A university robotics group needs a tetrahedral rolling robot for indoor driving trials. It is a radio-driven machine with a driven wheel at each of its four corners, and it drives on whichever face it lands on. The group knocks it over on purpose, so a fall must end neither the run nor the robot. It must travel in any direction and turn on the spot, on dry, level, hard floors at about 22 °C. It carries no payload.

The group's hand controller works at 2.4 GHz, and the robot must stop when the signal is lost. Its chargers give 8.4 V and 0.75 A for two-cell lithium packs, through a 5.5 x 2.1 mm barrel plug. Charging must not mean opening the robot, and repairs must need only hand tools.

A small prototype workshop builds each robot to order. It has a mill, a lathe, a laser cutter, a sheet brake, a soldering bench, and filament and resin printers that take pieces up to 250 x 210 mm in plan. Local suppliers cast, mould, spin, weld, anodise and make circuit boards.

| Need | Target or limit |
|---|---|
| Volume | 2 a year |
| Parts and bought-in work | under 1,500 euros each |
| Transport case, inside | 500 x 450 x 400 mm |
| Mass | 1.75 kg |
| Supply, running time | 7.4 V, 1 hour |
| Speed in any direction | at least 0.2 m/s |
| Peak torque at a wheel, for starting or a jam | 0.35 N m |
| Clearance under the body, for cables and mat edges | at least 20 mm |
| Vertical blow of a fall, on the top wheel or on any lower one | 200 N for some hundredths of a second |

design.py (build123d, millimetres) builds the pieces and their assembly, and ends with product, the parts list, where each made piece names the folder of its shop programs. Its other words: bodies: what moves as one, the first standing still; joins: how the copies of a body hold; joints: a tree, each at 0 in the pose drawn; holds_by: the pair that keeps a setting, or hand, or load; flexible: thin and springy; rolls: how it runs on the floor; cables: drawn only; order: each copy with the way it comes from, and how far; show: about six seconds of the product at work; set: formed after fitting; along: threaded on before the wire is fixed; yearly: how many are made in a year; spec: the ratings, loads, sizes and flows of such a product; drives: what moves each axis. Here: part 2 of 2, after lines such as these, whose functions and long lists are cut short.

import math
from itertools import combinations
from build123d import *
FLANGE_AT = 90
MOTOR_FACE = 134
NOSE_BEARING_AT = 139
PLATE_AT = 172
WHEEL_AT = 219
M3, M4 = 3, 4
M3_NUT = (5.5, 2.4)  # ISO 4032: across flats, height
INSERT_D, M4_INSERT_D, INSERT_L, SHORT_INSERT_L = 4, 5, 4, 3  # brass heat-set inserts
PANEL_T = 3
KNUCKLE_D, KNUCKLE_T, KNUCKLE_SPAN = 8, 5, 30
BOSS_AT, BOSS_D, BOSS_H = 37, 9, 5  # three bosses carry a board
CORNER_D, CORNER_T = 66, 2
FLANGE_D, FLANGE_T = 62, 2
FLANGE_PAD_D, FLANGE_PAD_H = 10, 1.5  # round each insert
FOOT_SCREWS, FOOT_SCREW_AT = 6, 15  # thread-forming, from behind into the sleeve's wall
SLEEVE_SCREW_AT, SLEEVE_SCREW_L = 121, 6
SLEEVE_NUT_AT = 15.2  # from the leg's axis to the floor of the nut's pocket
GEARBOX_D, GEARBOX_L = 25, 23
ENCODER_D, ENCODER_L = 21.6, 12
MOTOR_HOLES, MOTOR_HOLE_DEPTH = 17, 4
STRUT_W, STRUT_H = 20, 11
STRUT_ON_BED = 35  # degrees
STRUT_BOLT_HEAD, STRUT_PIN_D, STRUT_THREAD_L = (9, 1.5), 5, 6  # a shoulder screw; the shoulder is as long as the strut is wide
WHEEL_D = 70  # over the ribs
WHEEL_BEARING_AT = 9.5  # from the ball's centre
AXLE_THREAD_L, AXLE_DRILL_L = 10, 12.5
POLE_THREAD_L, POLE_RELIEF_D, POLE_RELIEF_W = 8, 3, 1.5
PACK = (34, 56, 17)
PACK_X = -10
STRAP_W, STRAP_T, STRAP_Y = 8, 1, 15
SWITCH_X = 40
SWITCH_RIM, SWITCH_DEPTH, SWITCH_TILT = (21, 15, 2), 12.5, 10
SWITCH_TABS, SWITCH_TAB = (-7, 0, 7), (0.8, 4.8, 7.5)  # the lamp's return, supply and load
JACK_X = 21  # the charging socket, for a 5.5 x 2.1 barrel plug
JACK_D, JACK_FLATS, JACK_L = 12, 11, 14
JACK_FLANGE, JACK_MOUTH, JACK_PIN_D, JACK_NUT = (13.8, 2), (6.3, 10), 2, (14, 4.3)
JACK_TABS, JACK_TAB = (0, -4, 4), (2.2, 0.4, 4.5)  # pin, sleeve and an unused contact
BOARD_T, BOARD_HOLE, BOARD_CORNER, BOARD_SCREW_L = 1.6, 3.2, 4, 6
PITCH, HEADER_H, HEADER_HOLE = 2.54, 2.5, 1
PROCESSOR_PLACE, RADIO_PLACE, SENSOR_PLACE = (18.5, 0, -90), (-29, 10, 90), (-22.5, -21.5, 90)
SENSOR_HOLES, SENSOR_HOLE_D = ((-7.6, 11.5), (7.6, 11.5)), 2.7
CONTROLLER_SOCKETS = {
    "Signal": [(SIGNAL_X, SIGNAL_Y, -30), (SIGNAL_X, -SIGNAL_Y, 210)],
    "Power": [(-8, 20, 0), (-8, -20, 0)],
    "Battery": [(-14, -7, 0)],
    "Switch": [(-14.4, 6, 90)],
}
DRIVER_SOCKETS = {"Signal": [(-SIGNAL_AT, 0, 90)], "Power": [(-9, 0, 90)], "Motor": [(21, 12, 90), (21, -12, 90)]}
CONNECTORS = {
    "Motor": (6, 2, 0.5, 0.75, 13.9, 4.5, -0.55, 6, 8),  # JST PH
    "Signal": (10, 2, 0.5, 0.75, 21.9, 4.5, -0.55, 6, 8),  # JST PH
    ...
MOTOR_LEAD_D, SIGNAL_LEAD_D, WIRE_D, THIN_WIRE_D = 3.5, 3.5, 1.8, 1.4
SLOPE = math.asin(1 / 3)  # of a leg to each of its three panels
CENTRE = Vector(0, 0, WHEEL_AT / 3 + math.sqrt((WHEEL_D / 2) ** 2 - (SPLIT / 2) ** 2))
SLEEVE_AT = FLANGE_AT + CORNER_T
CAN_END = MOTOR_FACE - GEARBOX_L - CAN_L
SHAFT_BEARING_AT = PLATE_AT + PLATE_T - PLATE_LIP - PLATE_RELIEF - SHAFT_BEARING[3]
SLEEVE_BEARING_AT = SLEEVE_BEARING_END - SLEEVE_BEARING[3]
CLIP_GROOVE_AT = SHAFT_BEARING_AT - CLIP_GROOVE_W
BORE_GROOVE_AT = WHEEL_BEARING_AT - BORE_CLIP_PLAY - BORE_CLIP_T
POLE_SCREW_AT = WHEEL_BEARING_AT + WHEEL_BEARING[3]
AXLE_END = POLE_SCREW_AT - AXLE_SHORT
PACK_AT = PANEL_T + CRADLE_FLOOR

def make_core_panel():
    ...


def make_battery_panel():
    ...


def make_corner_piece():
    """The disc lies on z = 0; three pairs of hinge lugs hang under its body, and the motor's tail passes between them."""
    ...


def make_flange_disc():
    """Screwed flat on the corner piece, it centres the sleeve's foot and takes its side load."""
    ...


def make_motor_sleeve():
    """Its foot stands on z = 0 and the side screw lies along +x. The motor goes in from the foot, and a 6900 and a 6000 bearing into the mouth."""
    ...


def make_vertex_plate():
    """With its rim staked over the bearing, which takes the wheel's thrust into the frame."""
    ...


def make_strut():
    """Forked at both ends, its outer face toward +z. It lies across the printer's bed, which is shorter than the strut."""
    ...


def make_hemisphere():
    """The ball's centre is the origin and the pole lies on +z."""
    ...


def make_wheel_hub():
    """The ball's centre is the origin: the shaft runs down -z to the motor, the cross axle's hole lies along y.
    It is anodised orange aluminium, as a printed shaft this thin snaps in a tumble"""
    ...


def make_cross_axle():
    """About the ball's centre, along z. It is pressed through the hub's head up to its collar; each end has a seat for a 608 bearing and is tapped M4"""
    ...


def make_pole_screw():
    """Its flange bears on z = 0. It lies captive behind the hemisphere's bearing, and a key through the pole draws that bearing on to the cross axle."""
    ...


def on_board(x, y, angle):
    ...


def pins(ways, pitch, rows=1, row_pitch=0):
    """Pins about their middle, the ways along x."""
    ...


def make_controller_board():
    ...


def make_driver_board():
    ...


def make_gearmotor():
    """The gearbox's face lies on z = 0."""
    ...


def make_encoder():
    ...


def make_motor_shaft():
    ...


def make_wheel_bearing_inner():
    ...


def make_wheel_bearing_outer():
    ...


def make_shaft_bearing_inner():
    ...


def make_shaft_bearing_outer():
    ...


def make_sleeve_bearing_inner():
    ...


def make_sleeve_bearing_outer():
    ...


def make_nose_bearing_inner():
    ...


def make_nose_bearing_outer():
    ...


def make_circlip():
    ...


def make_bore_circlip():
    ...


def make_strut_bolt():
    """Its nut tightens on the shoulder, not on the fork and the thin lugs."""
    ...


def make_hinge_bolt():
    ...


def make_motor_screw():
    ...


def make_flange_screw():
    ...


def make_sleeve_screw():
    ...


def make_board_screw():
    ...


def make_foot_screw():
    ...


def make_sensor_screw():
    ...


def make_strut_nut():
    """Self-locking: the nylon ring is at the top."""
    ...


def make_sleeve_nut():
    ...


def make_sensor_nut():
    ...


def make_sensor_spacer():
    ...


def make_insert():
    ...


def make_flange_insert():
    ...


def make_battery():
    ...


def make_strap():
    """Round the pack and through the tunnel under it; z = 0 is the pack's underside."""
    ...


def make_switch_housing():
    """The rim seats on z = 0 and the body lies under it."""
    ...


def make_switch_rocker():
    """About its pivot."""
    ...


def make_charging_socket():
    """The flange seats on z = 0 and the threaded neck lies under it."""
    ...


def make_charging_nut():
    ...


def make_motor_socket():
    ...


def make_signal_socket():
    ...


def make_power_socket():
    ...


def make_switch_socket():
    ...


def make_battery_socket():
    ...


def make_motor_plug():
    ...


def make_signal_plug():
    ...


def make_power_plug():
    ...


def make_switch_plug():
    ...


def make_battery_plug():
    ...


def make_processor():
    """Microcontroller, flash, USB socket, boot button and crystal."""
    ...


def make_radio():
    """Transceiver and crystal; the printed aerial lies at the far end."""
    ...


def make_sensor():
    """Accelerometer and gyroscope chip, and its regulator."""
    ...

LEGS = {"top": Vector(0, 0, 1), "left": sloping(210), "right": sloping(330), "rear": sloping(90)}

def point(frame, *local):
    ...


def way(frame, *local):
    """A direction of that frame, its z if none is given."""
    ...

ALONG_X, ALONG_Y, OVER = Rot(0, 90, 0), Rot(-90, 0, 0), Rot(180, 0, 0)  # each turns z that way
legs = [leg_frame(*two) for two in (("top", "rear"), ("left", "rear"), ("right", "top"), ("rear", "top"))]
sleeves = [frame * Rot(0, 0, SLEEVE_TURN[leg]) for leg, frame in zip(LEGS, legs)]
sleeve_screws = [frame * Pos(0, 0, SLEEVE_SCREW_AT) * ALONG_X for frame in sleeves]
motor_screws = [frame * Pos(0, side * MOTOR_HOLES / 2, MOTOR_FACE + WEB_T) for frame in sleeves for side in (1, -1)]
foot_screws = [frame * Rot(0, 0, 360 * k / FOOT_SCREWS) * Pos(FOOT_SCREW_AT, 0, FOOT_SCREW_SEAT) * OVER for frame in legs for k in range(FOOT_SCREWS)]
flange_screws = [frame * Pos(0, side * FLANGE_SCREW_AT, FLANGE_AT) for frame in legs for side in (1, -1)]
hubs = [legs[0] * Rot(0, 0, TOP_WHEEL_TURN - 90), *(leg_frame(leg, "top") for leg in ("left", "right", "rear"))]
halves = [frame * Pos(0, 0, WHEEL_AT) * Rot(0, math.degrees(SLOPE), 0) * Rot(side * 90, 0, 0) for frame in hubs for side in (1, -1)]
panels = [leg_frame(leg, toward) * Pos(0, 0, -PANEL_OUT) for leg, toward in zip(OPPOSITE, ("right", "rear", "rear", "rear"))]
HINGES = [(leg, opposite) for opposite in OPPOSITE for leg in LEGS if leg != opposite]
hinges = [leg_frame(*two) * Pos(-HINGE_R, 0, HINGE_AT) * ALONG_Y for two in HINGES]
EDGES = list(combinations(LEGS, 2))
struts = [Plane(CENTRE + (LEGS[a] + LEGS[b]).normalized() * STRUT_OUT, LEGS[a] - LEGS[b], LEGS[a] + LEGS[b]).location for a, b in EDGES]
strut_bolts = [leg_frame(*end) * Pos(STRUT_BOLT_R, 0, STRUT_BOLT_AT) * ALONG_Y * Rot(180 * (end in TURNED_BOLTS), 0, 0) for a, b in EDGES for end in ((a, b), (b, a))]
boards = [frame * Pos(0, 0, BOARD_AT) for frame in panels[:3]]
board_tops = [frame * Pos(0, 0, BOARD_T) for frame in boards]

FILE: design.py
board_screws = [frame * Rot(0, 0, angle) * Pos(BOSS_AT, 0, 0) for frame in boards for angle in (60, 180, 300)]
sensor_screws = [board_tops[0] * on_board(*SENSOR_PLACE) * Pos(*hole) for hole in SENSOR_HOLES]
# For each kind of connector: the board that carries it, and its place.
sockets = {kind: [(b, board_tops[b] * on_board(*place)) for b, table in enumerate((CONTROLLER_SOCKETS, DRIVER_SOCKETS, DRIVER_SOCKETS)) for place in table.get(kind, [])]
           for kind in CONNECTORS}
pack = panels[3] * Pos(PACK_X, 0, PACK_AT)
switch = panels[3] * Pos(SWITCH_X, 0, 0) * Rot(0, 0, 90) * OVER
jack = panels[3] * Pos(JACK_X, 0, 0) * OVER
rocker = switch * Pos(0, 0, SWITCH_RIM[2] / 2) * Rot(0, -SWITCH_TILT, 0)


if __name__ == "__main__":
    def copies(piece, frames, *shift):
        return [frame * Pos(*(shift or (0, 0, 0))) * piece for frame in frames]

    def at_sockets(piece, kind):
        return [frame * piece for _, frame in sockets[kind]]

    assembly = Compound(children=[
        *copies(make_core_panel(), panels[:3]),  # Core panel
        panels[3] * make_battery_panel(),  # Battery panel-1
        *copies(make_corner_piece(), legs, 0, 0, FLANGE_AT),  # Corner piece
        *copies(make_hinge_bolt(), hinges, 0, 0, KNUCKLE_SPAN / 2),  # Hinge bolt
        *copies(make_insert(), [frame * OVER for frame in hinges], 0, 0, KNUCKLE_SPAN / 2),  # Hinge insert
        *copies(make_motor_sleeve(), sleeves, 0, 0, SLEEVE_AT),  # Motor sleeve
        *copies(make_flange_disc(), legs, 0, 0, SLEEVE_AT),  # Flange disc
        *copies(make_flange_screw(), flange_screws, 0, 0, CORNER_T + FLANGE_T),  # Flange screw
        *copies(make_flange_insert(), flange_screws, 0, 0, SHORT_INSERT_L - FLANGE_PAD_H),  # Flange insert
        *copies(make_foot_screw(), foot_screws),  # Foot screw
        *copies(make_sleeve_nut(), sleeve_screws, 0, 0, SLEEVE_NUT_AT - M3_NUT[1]),  # Sleeve nut
        *copies(make_sleeve_screw(), sleeve_screws, 0, 0, GEARBOX_D / 2 + SLEEVE_SCREW_L),  # Sleeve screw
        *copies(make_gearmotor(), sleeves, 0, 0, MOTOR_FACE),  # Gearmotor
        *copies(make_motor_screw(), motor_screws),  # Motor screw
        *copies(make_encoder(), sleeves, 0, 0, CAN_END),  # Encoder
        *copies(make_motor_shaft(), hubs, 0, 0, MOTOR_FACE),  # Motor shaft
        *copies(make_nose_bearing_outer(), legs, 0, 0, NOSE_BEARING_AT),  # Nose bearing outer
        *copies(make_nose_bearing_inner(), hubs, 0, 0, NOSE_BEARING_AT),  # Nose bearing inner
        *copies(make_sleeve_bearing_outer(), legs, 0, 0, SLEEVE_BEARING_AT),  # Sleeve bearing outer
        *copies(make_sleeve_bearing_inner(), hubs, 0, 0, SLEEVE_BEARING_AT),  # Sleeve bearing inner
        *copies(make_vertex_plate(), legs, 0, 0, PLATE_AT),  # Vertex plate
        *copies(make_shaft_bearing_outer(), legs, 0, 0, SHAFT_BEARING_AT),  # Shaft bearing outer
        *copies(make_shaft_bearing_inner(), hubs, 0, 0, SHAFT_BEARING_AT),  # Shaft bearing inner
        *copies(make_strut(), [frame * Rot(0, 0, -STRUT_ON_BED) for frame in struts]),  # Strut
        *copies(make_strut_bolt(), strut_bolts, 0, 0, STRUT_W / 2),  # Strut bolt
        *copies(make_strut_nut(), [frame * OVER for frame in strut_bolts], 0, 0, STRUT_W / 2),  # Strut nut
        *copies(make_wheel_hub(), hubs, 0, 0, WHEEL_AT),  # Wheel hub
        *copies(make_circlip(), hubs, 0, 0, CLIP_GROOVE_AT),  # Circlip
        *copies(make_cross_axle(), halves[::2]),  # Cross axle
        *copies(make_pole_screw(), halves, 0, 0, POLE_SCREW_AT),  # Pole screw
        *copies(make_wheel_bearing_inner(), halves, 0, 0, WHEEL_BEARING_AT),  # Wheel bearing inner
        *copies(make_wheel_bearing_outer(), halves, 0, 0, WHEEL_BEARING_AT),  # Wheel bearing outer
        *copies(make_bore_circlip(), halves, 0, 0, BORE_GROOVE_AT),  # Bore circlip
        *copies(make_hemisphere(), halves),  # Hemisphere
        *copies(make_insert(), board_screws),  # Board insert
        *copies(make_board_screw(), board_screws, 0, 0, BOARD_T),  # Board screw
        boards[0] * make_controller_board(),  # Controller board-1
        *copies(make_driver_board(), boards[1:]),  # Driver board
        board_tops[0] * on_board(*PROCESSOR_PLACE) * make_processor(),  # Processor-1
        board_tops[0] * on_board(*RADIO_PLACE) * make_radio(),  # Radio-1
        board_tops[0] * on_board(*SENSOR_PLACE) * make_sensor(),  # Orientation sensor-1
        *copies(make_sensor_spacer(), sensor_screws),  # Sensor spacer
        *copies(make_sensor_screw(), sensor_screws, 0, 0, HEADER_H + 1.2),  # Sensor screw
        *copies(make_sensor_nut(), sensor_screws, 0, 0, -BOARD_T - 2),  # Sensor nut
        *at_sockets(make_motor_socket(), "Motor"),  # Motor socket
        *at_sockets(make_motor_plug(), "Motor"),  # Motor plug
        *at_sockets(make_signal_socket(), "Signal"),  # Signal socket
        *at_sockets(make_signal_plug(), "Signal"),  # Signal plug
        *at_sockets(make_power_socket(), "Power"),  # Power socket
        *at_sockets(make_power_plug(), "Power"),  # Power plug
        *at_sockets(make_switch_socket(), "Switch"),  # Switch socket
        *at_sockets(make_switch_plug(), "Switch"),  # Switch plug
        *at_sockets(make_battery_socket(), "Battery"),  # Battery socket
        *at_sockets(make_battery_plug(), "Battery"),  # Battery plug
        pack * make_battery(),  # Battery-1
        *copies(make_strap(), [pack * Pos(0, side * STRAP_Y, 0) for side in (1, -1)]),  # Battery strap
        switch * make_switch_housing(),  # Main switch-1
        rocker * make_switch_rocker(),  # Switch rocker-1
        jack * make_charging_socket(),  # Charging socket-1
        jack * Pos(0, 0, -PANEL_T) * OVER * make_charging_nut(),  # Charging nut-1
    ])


# ======== Leads

def plug_end(kind, n, pin=None):
    """Where a lead, or the wire of one pin, leaves that plug, and which way."""
    ways, pitch, *_, offset, _, mated = CONNECTORS[kind]
    frame = sockets[kind][n - 1][1]
    return point(frame, 0 if pin is None else pins(ways, pitch)[pin - 1][0], offset, mated), way(frame)


def motor_end(leg):
    return CENTRE + LEGS[leg] * (CAN_END - ENCODER_L), -LEGS[leg]


def pack_end(x):
    return point(pack, x, PACK[1] / 2, 0.75 * PACK[2]), way(pack, 0, 1, 0)


def tab_end(n, aside=0):
    return point(switch, SWITCH_TABS[n], aside, -SWITCH_DEPTH - SWITCH_TAB[2]), -way(switch)


def jack_end(n, aside=0):
    return point(jack, aside, JACK_TABS[n], -JACK_L - JACK_TAB[2]), -way(jack)


def lead(d, colour, start, end, straights, *via):
    """It runs straight out of both ends by straights, then past the via corners (from the core's centre); each corner is an arc of 3.3 d."""
    corners = [start[0], start[0] + start[1] * straights[0], *(CENTRE + Vector(v) for v in via), end[0] + end[1] * straights[1], end[0]]
    radius, through = 3.3 * d, [start]
    for before, corner, after in zip(corners, corners[1:], corners[2:]):
        arrive, leave = (corner - before).normalized(), (after - corner).normalized()
        turn = math.radians(arrive.get_angle(leave))
        inward = (leave - arrive * arrive.dot(leave)).normalized()
        middle = corner - arrive * radius * math.tan(turn / 2) + inward * radius
        steps = math.ceil(turn / 0.6)
        for t in (turn * k / steps for k in range(steps + 1)):
            spot = middle + (arrive * math.sin(t) - inward * math.cos(t)) * radius
            if (spot - through[-1][0]).length > 1 and (spot - end[0]).length > 1:
                through.append((spot, arrive * math.cos(t) + inward * math.sin(t)))
    return {"d": d, "finish": f"{colour} rubber", "through": [["frame", *stop] for stop in (*through, (end[0], -end[1]))]}


leads = [
    lead(MOTOR_LEAD_D, "grey", motor_end("right"), plug_end("Motor", 1), (3, 13), (50, -28, -22), (31, -10, -20)),
    lead(MOTOR_LEAD_D, "grey", motor_end("top"), plug_end("Motor", 2), (9, 14), (-1, 5, 47)),
    lead(MOTOR_LEAD_D, "grey", motor_end("left"), plug_end("Motor", 3), (4, 15), (-42, -18, -20)),
    lead(MOTOR_LEAD_D, "grey", motor_end("rear"), plug_end("Motor", 4), (3, 14), (7, 37, -14)),
    # The signal leads cross to the farther board, which gives them the length to be plugged in.
    lead(SIGNAL_LEAD_D, "blue", plug_end("Signal", 1), plug_end("Signal", 3), (12, 5), (9, -15, -3)),
    lead(SIGNAL_LEAD_D, "blue", plug_end("Signal", 2), plug_end("Signal", 4), (8, 6), (0, -5, 2)),
    lead(WIRE_D, "red", plug_end("Power", 2, 1), plug_end("Power", 3, 1), (4, 3), (3, 0, 7)),
    lead(WIRE_D, "black", plug_end("Power", 2, 2), plug_end("Power", 3, 2), (4, 3), (6, -2, 3)),
    lead(WIRE_D, "red", plug_end("Power", 1, 1), plug_end("Power", 4, 1), (5, 10), (-6, -9, -3)),
    lead(WIRE_D, "black", plug_end("Power", 1, 2), plug_end("Power", 4, 2), (7, 4), (-10, 0, -8)),
    # On the battery panel: from the charging socket's pin to the switch's supply, and from its sleeve to the lamp's return.
    lead(THIN_WIRE_D, "red", tab_end(1, -1.2), jack_end(0), (6, 5), (-6, 34, -9)),
    lead(THIN_WIRE_D, "black", tab_end(0), jack_end(1, 0.8), (4, 4), (-6, 37, -15), (-5, 30, -7)),
    # For repairs, two bolts come out and the battery panel swings on its rear hinge. These loops stay slack until it lies against the corner piece, 86 degrees open.
    lead(WIRE_D, "red", tab_end(1, 1.2), plug_end("Switch", 1, 1), (8, 3), (-2, 19, -23), (-10, -5, -37), (-16, 0, 0)),
    lead(WIRE_D, "red", tab_end(2), plug_end("Switch", 1, 2), (11, 5), (21, 15, -8), (30, -5, -6), (4, -2, -2)),
    lead(THIN_WIRE_D, "black", jack_end(1, -0.8), plug_end("Switch", 1, 3), (11, 3), (43, -40, -50), (10, 12, -23), (-4, 19, -15)),
    lead(WIRE_D, "red", pack_end(2), plug_end("Battery", 1, 2), (21, 11), (5, 36, 24), (2, 44, 5), (-21, 35, -18)),
    lead(WIRE_D, "black", pack_end(-2), plug_end("Battery", 1, 1), (13, 7), (10, 17, 51), (12, 26, -10), (-13, 22, -15)),
]

# ======== Order of assembly

def put(what, source=None, travel=0):
    what = [what] if isinstance(what, str) else what
    return {"put": what, "from": source, "travel": travel} if source else {"put": what}


def leg_steps(i):
    """The motor is screwed into its sleeve and both bearings pressed in over those screws; the sleeve then stands in the flange disc and is screwed down from behind."""
    n, out, side = i + 1, way(legs[i]), way(sleeve_screws[i])
    both = lambda name: [f"{name}-{2 * n - 1}", f"{name}-{2 * n}"]
    sleeve = [put(f"Motor sleeve-{n}"), {"put": [f"Sleeve nut-{n}"], "path": [-side * 8, -out * 40]}, put(f"Sleeve screw-{n}", side, 12),
              put([f"Gearmotor-{n}", f"Encoder-{n}", f"Motor shaft-{n}"], -out, 70), put(both("Motor screw"), out, 25),
              put([f"Nose bearing outer-{n}", f"Nose bearing inner-{n}"], out, 20),
              put([f"Sleeve bearing outer-{n}", f"Sleeve bearing inner-{n}"], out, 15)]
    return [{"group": f"sleeve {n}", "steps": sleeve},
            put(f"Corner piece-{n}"), put(both("Flange insert"), -out, 20), put(f"Flange disc-{n}", out, 10), put(both("Flange screw"), out, 15),
            put(f"@sleeve {n}", out, 25), put([f"Foot screw-{FOOT_SCREWS * i + k + 1}" for k in range(FOOT_SCREWS)], -out, 35)]


def half_steps(k):
    """On the bench, with the bore open to the pliers: pole screw, bearing, circlip."""
    n, inward = k + 1, -way(halves[k])
    return [put(f"Hemisphere-{n}"), put(f"Pole screw-{n}", inward, 35), put([f"Wheel bearing outer-{n}", f"Wheel bearing inner-{n}"], inward, 15),
            put(f"Bore circlip-{n}", inward, 10)]


def vertex_steps(i):
    n, out = i + 1, way(legs[i])
    hub = [put(f"Wheel hub-{n}"), put(f"Cross axle-{n}", way(halves[2 * i]), 30)]
    steps = [{"group": f"hub {n}", "steps": hub}, *({"group": f"half {k + 1}", "steps": half_steps(k)} for k in (2 * i, 2 * i + 1)),
             put(f"Vertex plate-{n}"), put([f"Shaft bearing outer-{n}", f"Shaft bearing inner-{n}"], -out, 25), put(f"@hub {n}", out, 45), put(f"Circlip-{n}", -out, 40)]
    return steps + [put(f"@half {k + 1}", way(halves[k]), 25) for k in (2 * i, 2 * i + 1)]


PANELS = ("Core panel-1", "Core panel-2", "Core panel-3", "Battery panel-1")
BOARDS = ("Controller board-1", "Driver board-1", "Driver board-2")
MODULES = ["Processor-1", "Radio-1", "Orientation sensor-1"]


def hinge_inserts(b):
    return [put(f"Hinge insert-{k + 1}", -way(hinges[k]), 10) for k in range(3 * b, 3 * b + 3)]


def panel_steps(b):
    inward = way(panels[b])
    three = lambda name: [f"{name}-{3 * b + k}" for k in (1, 2, 3)]
    board = [put(BOARDS[b]), put([f"{kind} socket-{n}" for kind, places in sockets.items() for n, (on, _) in enumerate(places, 1) if on == b], inward, 20)]
    if b == 0:
        two = lambda name: [f"{name}-1", f"{name}-2"]
        board += [put(two("Sensor spacer"), inward, 20), put(MODULES, inward, 20), put(two("Sensor screw"), inward, 25), put(two("Sensor nut"), -inward, 10)]
    return [put(f"Core panel-{b + 1}"), *hinge_inserts(b), put(three("Board insert"), inward, 15), {"group": f"board {b + 1}", "steps": board},
            put(f"@board {b + 1}", inward, 15), put(three("Board screw"), inward, 25)]


def hinged(*which):
    return [put(f"Hinge bolt-{k + 1}", way(hinges[k]), KNUCKLE_SPAN + 5) for k in map(HINGES.index, which)]


def plugged(kind):
    """Each plug goes in through the open side of the core, the battery panel held close by."""
    return [{"put": [f"{kind} plug-{n}"], "path": [way(frame) * CONNECTORS[kind][7], CENTRE - point(frame, 0, 0, CONNECTORS[kind][7] + CONNECTORS[kind][8] / 2), way(panels[3]) * -80]}
            for n, (_, frame) in enumerate(sockets[kind], 1)]


def strut_steps(k):
    """With all four vertices standing in their sleeves, a strut drops over both pairs of lugs at once."""
    steps = [put(f"Strut-{k + 1}", way(struts[k]), 50)]
    for n in (2 * k, 2 * k + 1):
        steps += [put(f"Strut bolt-{n + 1}", way(strut_bolts[n]), 30), put(f"Strut nut-{n + 1}", -way(strut_bolts[n]), 8)]
    return steps


order = [
    *({"group": f"panel {b + 1}", "steps": panel_steps(b)} for b in range(3)),
    {"group": "battery panel", "steps": [put("Battery panel-1"), *hinge_inserts(3), put("Charging socket-1", way(jack), 25), put("Charging nut-1", -way(jack), 25),
                                         put(["Main switch-1", "Switch rocker-1"], way(switch), 25),
                                         put("Battery-1", way(pack), 20), {"put": ["Battery strap-1", "Battery strap-2"], "in_place": "threaded"}]},
    *({"group": f"{leg} leg", "steps": leg_steps(i)} for i, leg in enumerate(LEGS)),
    *({"group": f"{leg} vertex", "steps": vertex_steps(i)} for i, leg in enumerate(LEGS)),
    put("@panel 1"),
    *(step for leg in ("top", "left", "right") for step in (put(f"@{leg} leg", LEGS[leg], 40), *hinged((leg, "rear")))),
    put("@panel 2", -way(panels[1]), 80), *hinged(("top", "left"), ("right", "left")),
    put("@rear leg", LEGS["rear"], 40), *hinged(("rear", "left")),
    put("@panel 3", -way(panels[2]), 80), *hinged(*HINGES[6:9]),
    *(step for kind in ("Motor", "Signal", "Power", "Switch", "Battery") for step in plugged(kind)),
    put("@battery panel", -way(panels[3]), 80), *hinged(*HINGES[9:]),
    *(put(f"@{leg} vertex", axis, 30) for leg, axis in LEGS.items()),
    *(step for k in range(len(EDGES)) for step in strut_steps(k)),
]


# ======== The product

ORANGE, BLACK, STEEL, ANODISED = "#f56a00 plastic", "#161616 plastic", "zinc steel", "#f56a00 anodised aluminium"
GEARMOTOR = "gear motor 25 mm, 75:1 metal spur gearbox, 6 V, 75 rpm, 0.15 N m, stall 0.6 N m 2.2 A, with 3.3 V Hall encoder and six-core lead"
SWITCH = "snap-in main rocker switch with a plain rocker and a 2 mA pilot LED, 21 x 15, on-off, 10 A"
JACK = "charging socket for a 5.5 x 2.1 barrel plug, with M12 panel nut and solder tags, 24 V 1 A"
CONNECTOR_NAMES = {"Motor": "JST PH 6-way, 2 A", "Signal": "JST PH 10-way, 2 A", "Power": "JST XH 2-way, 3 A", "Switch": "JST VH 3-way, 10 A", "Battery": "XT30 2-way, 15 A"}
HALVES = [f"{leg} hemisphere {side}" for leg in LEGS for side in "ab"]
ROLLING_R = WHEEL_D / 2 * math.cos(SLOPE)

def rolled(quarters):
    """The joints after a run along x in which the front wheels, at half the rear one's speed, make so many quarter turns.
    Their hemispheres take up the sideways part, and turn back each time a pole passes under."""
    step = math.pi * ROLLING_R
    move = {"roll": quarters * step, "left drive": -90 * quarters, "right drive": -90 * quarters}
    for name, frame in zip(HALVES[2:6], halves[2:6]):
        move[name] = math.degrees(step * way(frame).Y / (WHEEL_D / 2)) * math.sin(quarters * math.pi / 2)
    return move


def printed(folder, finish, material="PLA"):
    return {"folder": folder, "material": material, "finish": finish}


def thread(male, d, pitch, start, end):
    return {"male": male, "d": d, "pitch": pitch, "from": [0, 0, start], "to": [0, 0, end]}


product = {
    "name": "Tetrahedral rolling robot",
    "yearly": 2,
    "pieces": {
        "Core panel": printed("core_panel", ORANGE),
        "Battery panel": printed("battery_panel", ORANGE),
        # A motor loses 1.9 W with its wheel slipping and 2.9 W at its rated torque. At 17 K/W the sleeve's bore reaches 54 and 71 C in a room at 22 C,
        # so the sleeve is ABS (80 C), and the two cooler pieces that touch it are PETG (70 C).
        "Corner piece": printed("corner_piece", BLACK, "PETG"),
        "Flange disc": printed("flange_disc", BLACK, "PETG"),
        "Motor sleeve": printed("motor_sleeve", ORANGE, "ABS"),
        "Vertex plate": {**printed("vertex_plate", BLACK), "set": True},
        "Strut": printed("strut", BLACK),
        "Hemisphere": printed("hemisphere", BLACK),
        "Wheel hub": {"folder": "wheel_hub", "material": "aluminium 6061-T6", "finish": ANODISED},
        "Cross axle": {"folder": "cross_axle", "material": "stainless steel 303", "finish": "stainless steel",
                       "threads": [thread(False, M4, 0.7, side * AXLE_END, side * (AXLE_END - AXLE_THREAD_L)) for side in (1, -1)]},
        "Pole screw": {"folder": "pole_screw", "material": "aluminium 6061-T6", "finish": ANODISED, "threads": [thread(True, M4, 0.7, -POLE_RELIEF_W, -POLE_THREAD_L)]},
        "Controller board": {"folder": "controller_board", "material": "FR4", "finish": "green plastic"},
        "Driver board": {"folder": "driver_board", "material": "FR4", "finish": "green plastic"},
        "Gearmotor": {"bought": GEARMOTOR, "material": "steel", "finish": STEEL, "grams": 88,
                      "threads": [{"male": False, "d": M3, "pitch": 0.5, "from": [0, y, 0], "to": [0, y, -MOTOR_HOLE_DEPTH]} for y in (MOTOR_HOLES / 2, -MOTOR_HOLES / 2)]},
        "Encoder": {"bought": GEARMOTOR, "material": "ABS", "finish": "black plastic", "grams": 8},
        "Motor shaft": {"bought": GEARMOTOR, "material": "steel", "finish": "steel", "grams": 2},
        "Wheel bearing inner": {"bought": "BEARING 608"},
        "Wheel bearing outer": {"bought": "BEARING 608"},
        "Shaft bearing inner": {"bought": "BEARING 6801"},
        "Shaft bearing outer": {"bought": "BEARING 6801"},
        "Sleeve bearing inner": {"bought": "BEARING 6000"},
        "Sleeve bearing outer": {"bought": "BEARING 6000"},
        "Nose bearing inner": {"bought": "BEARING 6900"},
        "Nose bearing outer": {"bought": "BEARING 6900"},
        "Circlip": {"bought": "shaft circlip DIN 471 12 x 1, groove 11.5 x 1.1", "material": "spring steel", "finish": "blackened spring steel", "grams": 0.496, "flexible": True},
        "Bore circlip": {"bought": "bore circlip DIN 472 22 x 1, groove 23 x 1.1", "material": "spring steel", "finish": "blackened spring steel", "grams": 1.012, "flexible": True},
        "Strut bolt": {"bought": "low-head shoulder screw 5 x 20, thread M4 x 6", "material": "steel", "finish": STEEL, "grams": 4.3,
                       "threads": [thread(True, M4, 0.7, -STRUT_W, -STRUT_W - STRUT_THREAD_L)]},
        "Strut nut": {"bought": "ISO10511 M4", "finish": STEEL},
        # The motor, sleeve, pole and sensor screws are set with a thread locker that is safe on plastics; screws in inserts go in dry
        "Hinge bolt": {"bought": "ISO7380 M3x30", "finish": STEEL},
        "Hinge insert": {"bought": "INSERT M3x4"},
        "Flange screw": {"bought": "ISO7045 M4x6", "finish": STEEL},
        "Flange insert": {"bought": "INSERT M4x3"},
        "Foot screw": {"bought": "TAPPING 2.2x16", "finish": "blackened steel"},
        "Motor screw": {"bought": "ISO7380 M3x6", "finish": STEEL},
        "Sleeve screw": {"bought": "ISO7045 M3x6", "finish": STEEL},
        "Sleeve nut": {"bought": "ISO4032 M3", "finish": STEEL},
        "Board screw": {"bought": "ISO7045 M3x6", "finish": STEEL},
        "Board insert": {"bought": "INSERT M3x4"},
        "Sensor screw": {"bought": "ISO7045 M2.5x8", "finish": STEEL},
        "Sensor nut": {"bought": "ISO4032 M2.5", "finish": STEEL},
        "Sensor spacer": {"bought": "nylon spacer 2.7 x 5 x 2.5", "material": "PA6", "finish": "white plastic", "grams": 0.05},
        "Processor": {"bought": "Raspberry Pi Pico microcontroller module with headers, 5 V", "material": "FR4", "finish": "dark green paint", "grams": 6},
        "Radio": {"bought": "nRF24L01 2.4 GHz radio module, 3.3 V", "material": "FR4", "finish": "black paint", "grams": 2},
        "Orientation sensor": {"bought": "GY-521 MPU-6050 accelerometer and gyroscope module, I2C", "material": "FR4", "finish": "blue paint", "grams": 2},
        **{f"{kind} {half}": {"bought": f"{name} {role}", "material": "PA6", "finish": "yellow plastic" if kind == "Battery" else "white plastic", "grams": 0.6}
           for kind, name in CONNECTOR_NAMES.items() for half, role in (("socket", "board socket"), ("plug", "lead plug"))},
        "Battery": {"bought": "lithium polymer battery pack 2S, 7.4 V, 1500 mAh, 8 A, with a protection board that balances the cells and reads their thermistor",
                    "material": "lithium polymer", "finish": "blue plastic", "grams": 66},
        "Battery strap": {"bought": "hook-and-loop strap 8 x 150", "material": "fabric", "finish": "black fabric", "grams": 0.6, "flexible": True},
        "Main switch": {"bought": SWITCH, "material": "pa66", "finish": "black plastic", "grams": 3.2},
        "Switch rocker": {"bought": SWITCH, "material": "pc", "finish": "red plastic", "grams": 1.1},
        "Charging socket": {"bought": JACK, "material": "pa6, glass-filled", "finish": "black plastic", "grams": 2.4, "threads": [thread(True, JACK_D, 1, -JACK_L, 0)]},
        "Charging nut": {"bought": JACK, "material": "brass, nickel-plated", "finish": "nickel", "grams": 2.1, "threads": [thread(False, JACK_D, 1, 0, JACK_NUT[1])]},
    },
    "bodies": {
        "frame": ["Core panel-1"],
        **{f"{leg} hub": [*(f"{name}-{n}" for name in ("Wheel hub", "Cross axle", "Motor shaft", "Circlip", "Shaft bearing inner", "Sleeve bearing inner", "Nose bearing inner")),
                          *(f"{name}-{k}" for name in ("Wheel bearing inner", "Pole screw") for k in (2 * n - 1, 2 * n))] for n, leg in enumerate(LEGS, 1)},
        **{name: [f"Hemisphere-{k}", f"Wheel bearing outer-{k}", f"Bore circlip-{k}"] for k, name in enumerate(HALVES, 1)},
        "rocker": ["Switch rocker-1"],
    },
    "joins": [
        # The knurled inserts are melted in with a hot tip, not pressed cold, and are drawn at their holes' size
        *([f"Flange insert-{k}", f"Corner piece-{(k + 1) // 2}", "press"] for k in range(1, 9)),
        *([f"Board insert-{k + 1}", PANELS[k // 3], "press"] for k in range(9)),
        *([f"Hinge insert-{k + 1}", PANELS[k // 3], "press"] for k in range(12)),
        *([f"Vertex plate-{n}", f"Shaft bearing outer-{n}", how] for n in range(1, 5) for how in ("press", "stake")),
        *([f"{a}-{n}", f"{b}-{n}", "press"] for n in range(1, 5)
          for a, b in (("Shaft bearing inner", "Wheel hub"), ("Cross axle", "Wheel hub"), ("Sleeve bearing outer", "Motor sleeve"), ("Nose bearing outer", "Motor sleeve"))),
        *([f"Circlip-{n}", f"Wheel hub-{n}", "snap"] for n in range(1, 5)),
        *([f"Wheel bearing outer-{k}", f"Hemisphere-{k}", "press"] for k in range(1, 9)),
        *([f"Bore circlip-{k}", f"Hemisphere-{k}", "snap"] for k in range(1, 9)),
        *([name, BOARDS[0], "solder"] for name in MODULES),
        *([f"{kind} socket-{n}", BOARDS[b], "solder"] for kind, places in sockets.items() for n, (b, _) in enumerate(places, 1)),
        # Plugs hold by their contacts and their own detents or latches, and pull out again
        *([f"{kind} plug-{n}", f"{kind} socket-{n}", "press"] for kind, places in sockets.items() for n in range(1, len(places) + 1)),
        *([f"Battery strap-{n}", held, "tie"] for n in (1, 2) for held in ("Battery panel-1", "Battery-1")),  # hook and loop, not knotted
        ["Main switch-1", "Battery panel-1", "snap"],
    ],
    "joints": [
        *({"name": f"{leg} drive", "type": "hinge", "on": "frame", "moves": f"{leg} hub", "at": CENTRE + axis * MOTOR_FACE, "axis": axis} for leg, axis in LEGS.items()),
        *({"name": name, "type": "hinge", "on": f"{name.split()[0]} hub", "moves": name, "at": point(frame, 0, 0, WHEEL_BEARING_AT), "axis": way(frame)}
          for name, frame in zip(HALVES, halves)),
        {"name": "main switch", "type": "hinge", "on": "frame", "moves": "rocker", "at": rocker.position, "axis": way(switch, 0, 1, 0), "range": [0, 2 * SWITCH_TILT],
         "holds_by": ["Switch rocker-1", "Main switch-1"]},
    ],
    # The peak is what the drivers' limit of 1.4 A lets the motor give; the speed is its unloaded 75 rpm, the bridges being pulsed down to its 6 V.
    # The wheels slip at about 0.09 N m; the controller cuts a motor whose encoder shows a stall.
    "drives": [{"joint": f"{leg} drive", "by": [f"Gearmotor-{n}", f"Motor shaft-{n}"], "rated": 0.15, "peak": 0.35, "speed": 450} for n, leg in enumerate(LEGS, 1)],
    # Supply rails
    #   7.4 V, 4.3 A at most (three motors at their limit, and the logic): pack, XT30 plug, 7 A fuse, main switch, then a pair of wires to each driver board (2.7 A).
    #     Four fifths of the pack's 1.5 Ah last an hour at the usual 1.1 A.
    #   8.4 V, 0.75 A: a wall charger for two cells, through the charging socket and the fuse into the pack, which stays in the robot and balances its own cells.
    #     The socket and the switch share one three-way plug (fused plus, switched plus, minus); their wires are soldered to the tabs and sleeved.
    #   5 V, 0.15 A: regulator on the controller board, for the processor, which runs on down to 1.8 V.
    #   3.3 V, 0.07 A: a second regulator, for the radio and the orientation sensor, and through the signal leads for the encoders.
    # Each motor has a DRV8231A bridge, which works from 4.5 V and is limited to 1.4 A; its six-core lead also carries the encoder's supply and both channels.
    #   Driver board 1: right and top motors. Driver board 2: left and rear motors.
    #   A ten-core signal lead joins each driver board to the processor: four bridge inputs, four encoder channels, 3.3 V and ground.
    # The radio (SPI) and the orientation sensor (I2C) are soldered to the controller board.
    # There are no brakes or fans. The main switch, lit while it is on, cuts the drives and all else. In any stance the drives stop when the radio falls silent.
    "cables": leads,
    "order": order,
    # It spins on the spot, and runs straight on two wheels with the third parked, poles level. The encoders are zeroed once at that angle and count on
    # through a tumble, and the gearboxes keep the stored angle while it is off. A wheel that runs aslant skids for a moment each time a pole passes under.
    "rolls": {"along": [1, 0, 0], "wheels": [["rear drive", "Hemisphere-7", "Hemisphere-8"]]},
    "show": [
        {"move": {"main switch": 2 * SWITCH_TILT}, "seconds": 0.3},
        {"move": {"top drive": 360}, "seconds": 1},
        *({"move": rolled(quarters), "seconds": 0.6, "steady": True} for quarters in (1, 2, 1, 0, -1, -2, -1, 0)),
    ],
    "spec": {"grams": 1750, "volts": 7.4, "run_hours": 1,
             "loads": [{"joint": "left drive", "newton_metres": 0.35},
                       {"on": "Hemisphere-1", "newtons": 200, "way": [0, 0, -1]},  # the blow of a tumble on a hard floor, for some hundredths of a second: end on
                       {"on": "Hemisphere-3", "newtons": 200, "way": [0, 0, 1]}]},  # and across the shaft
}
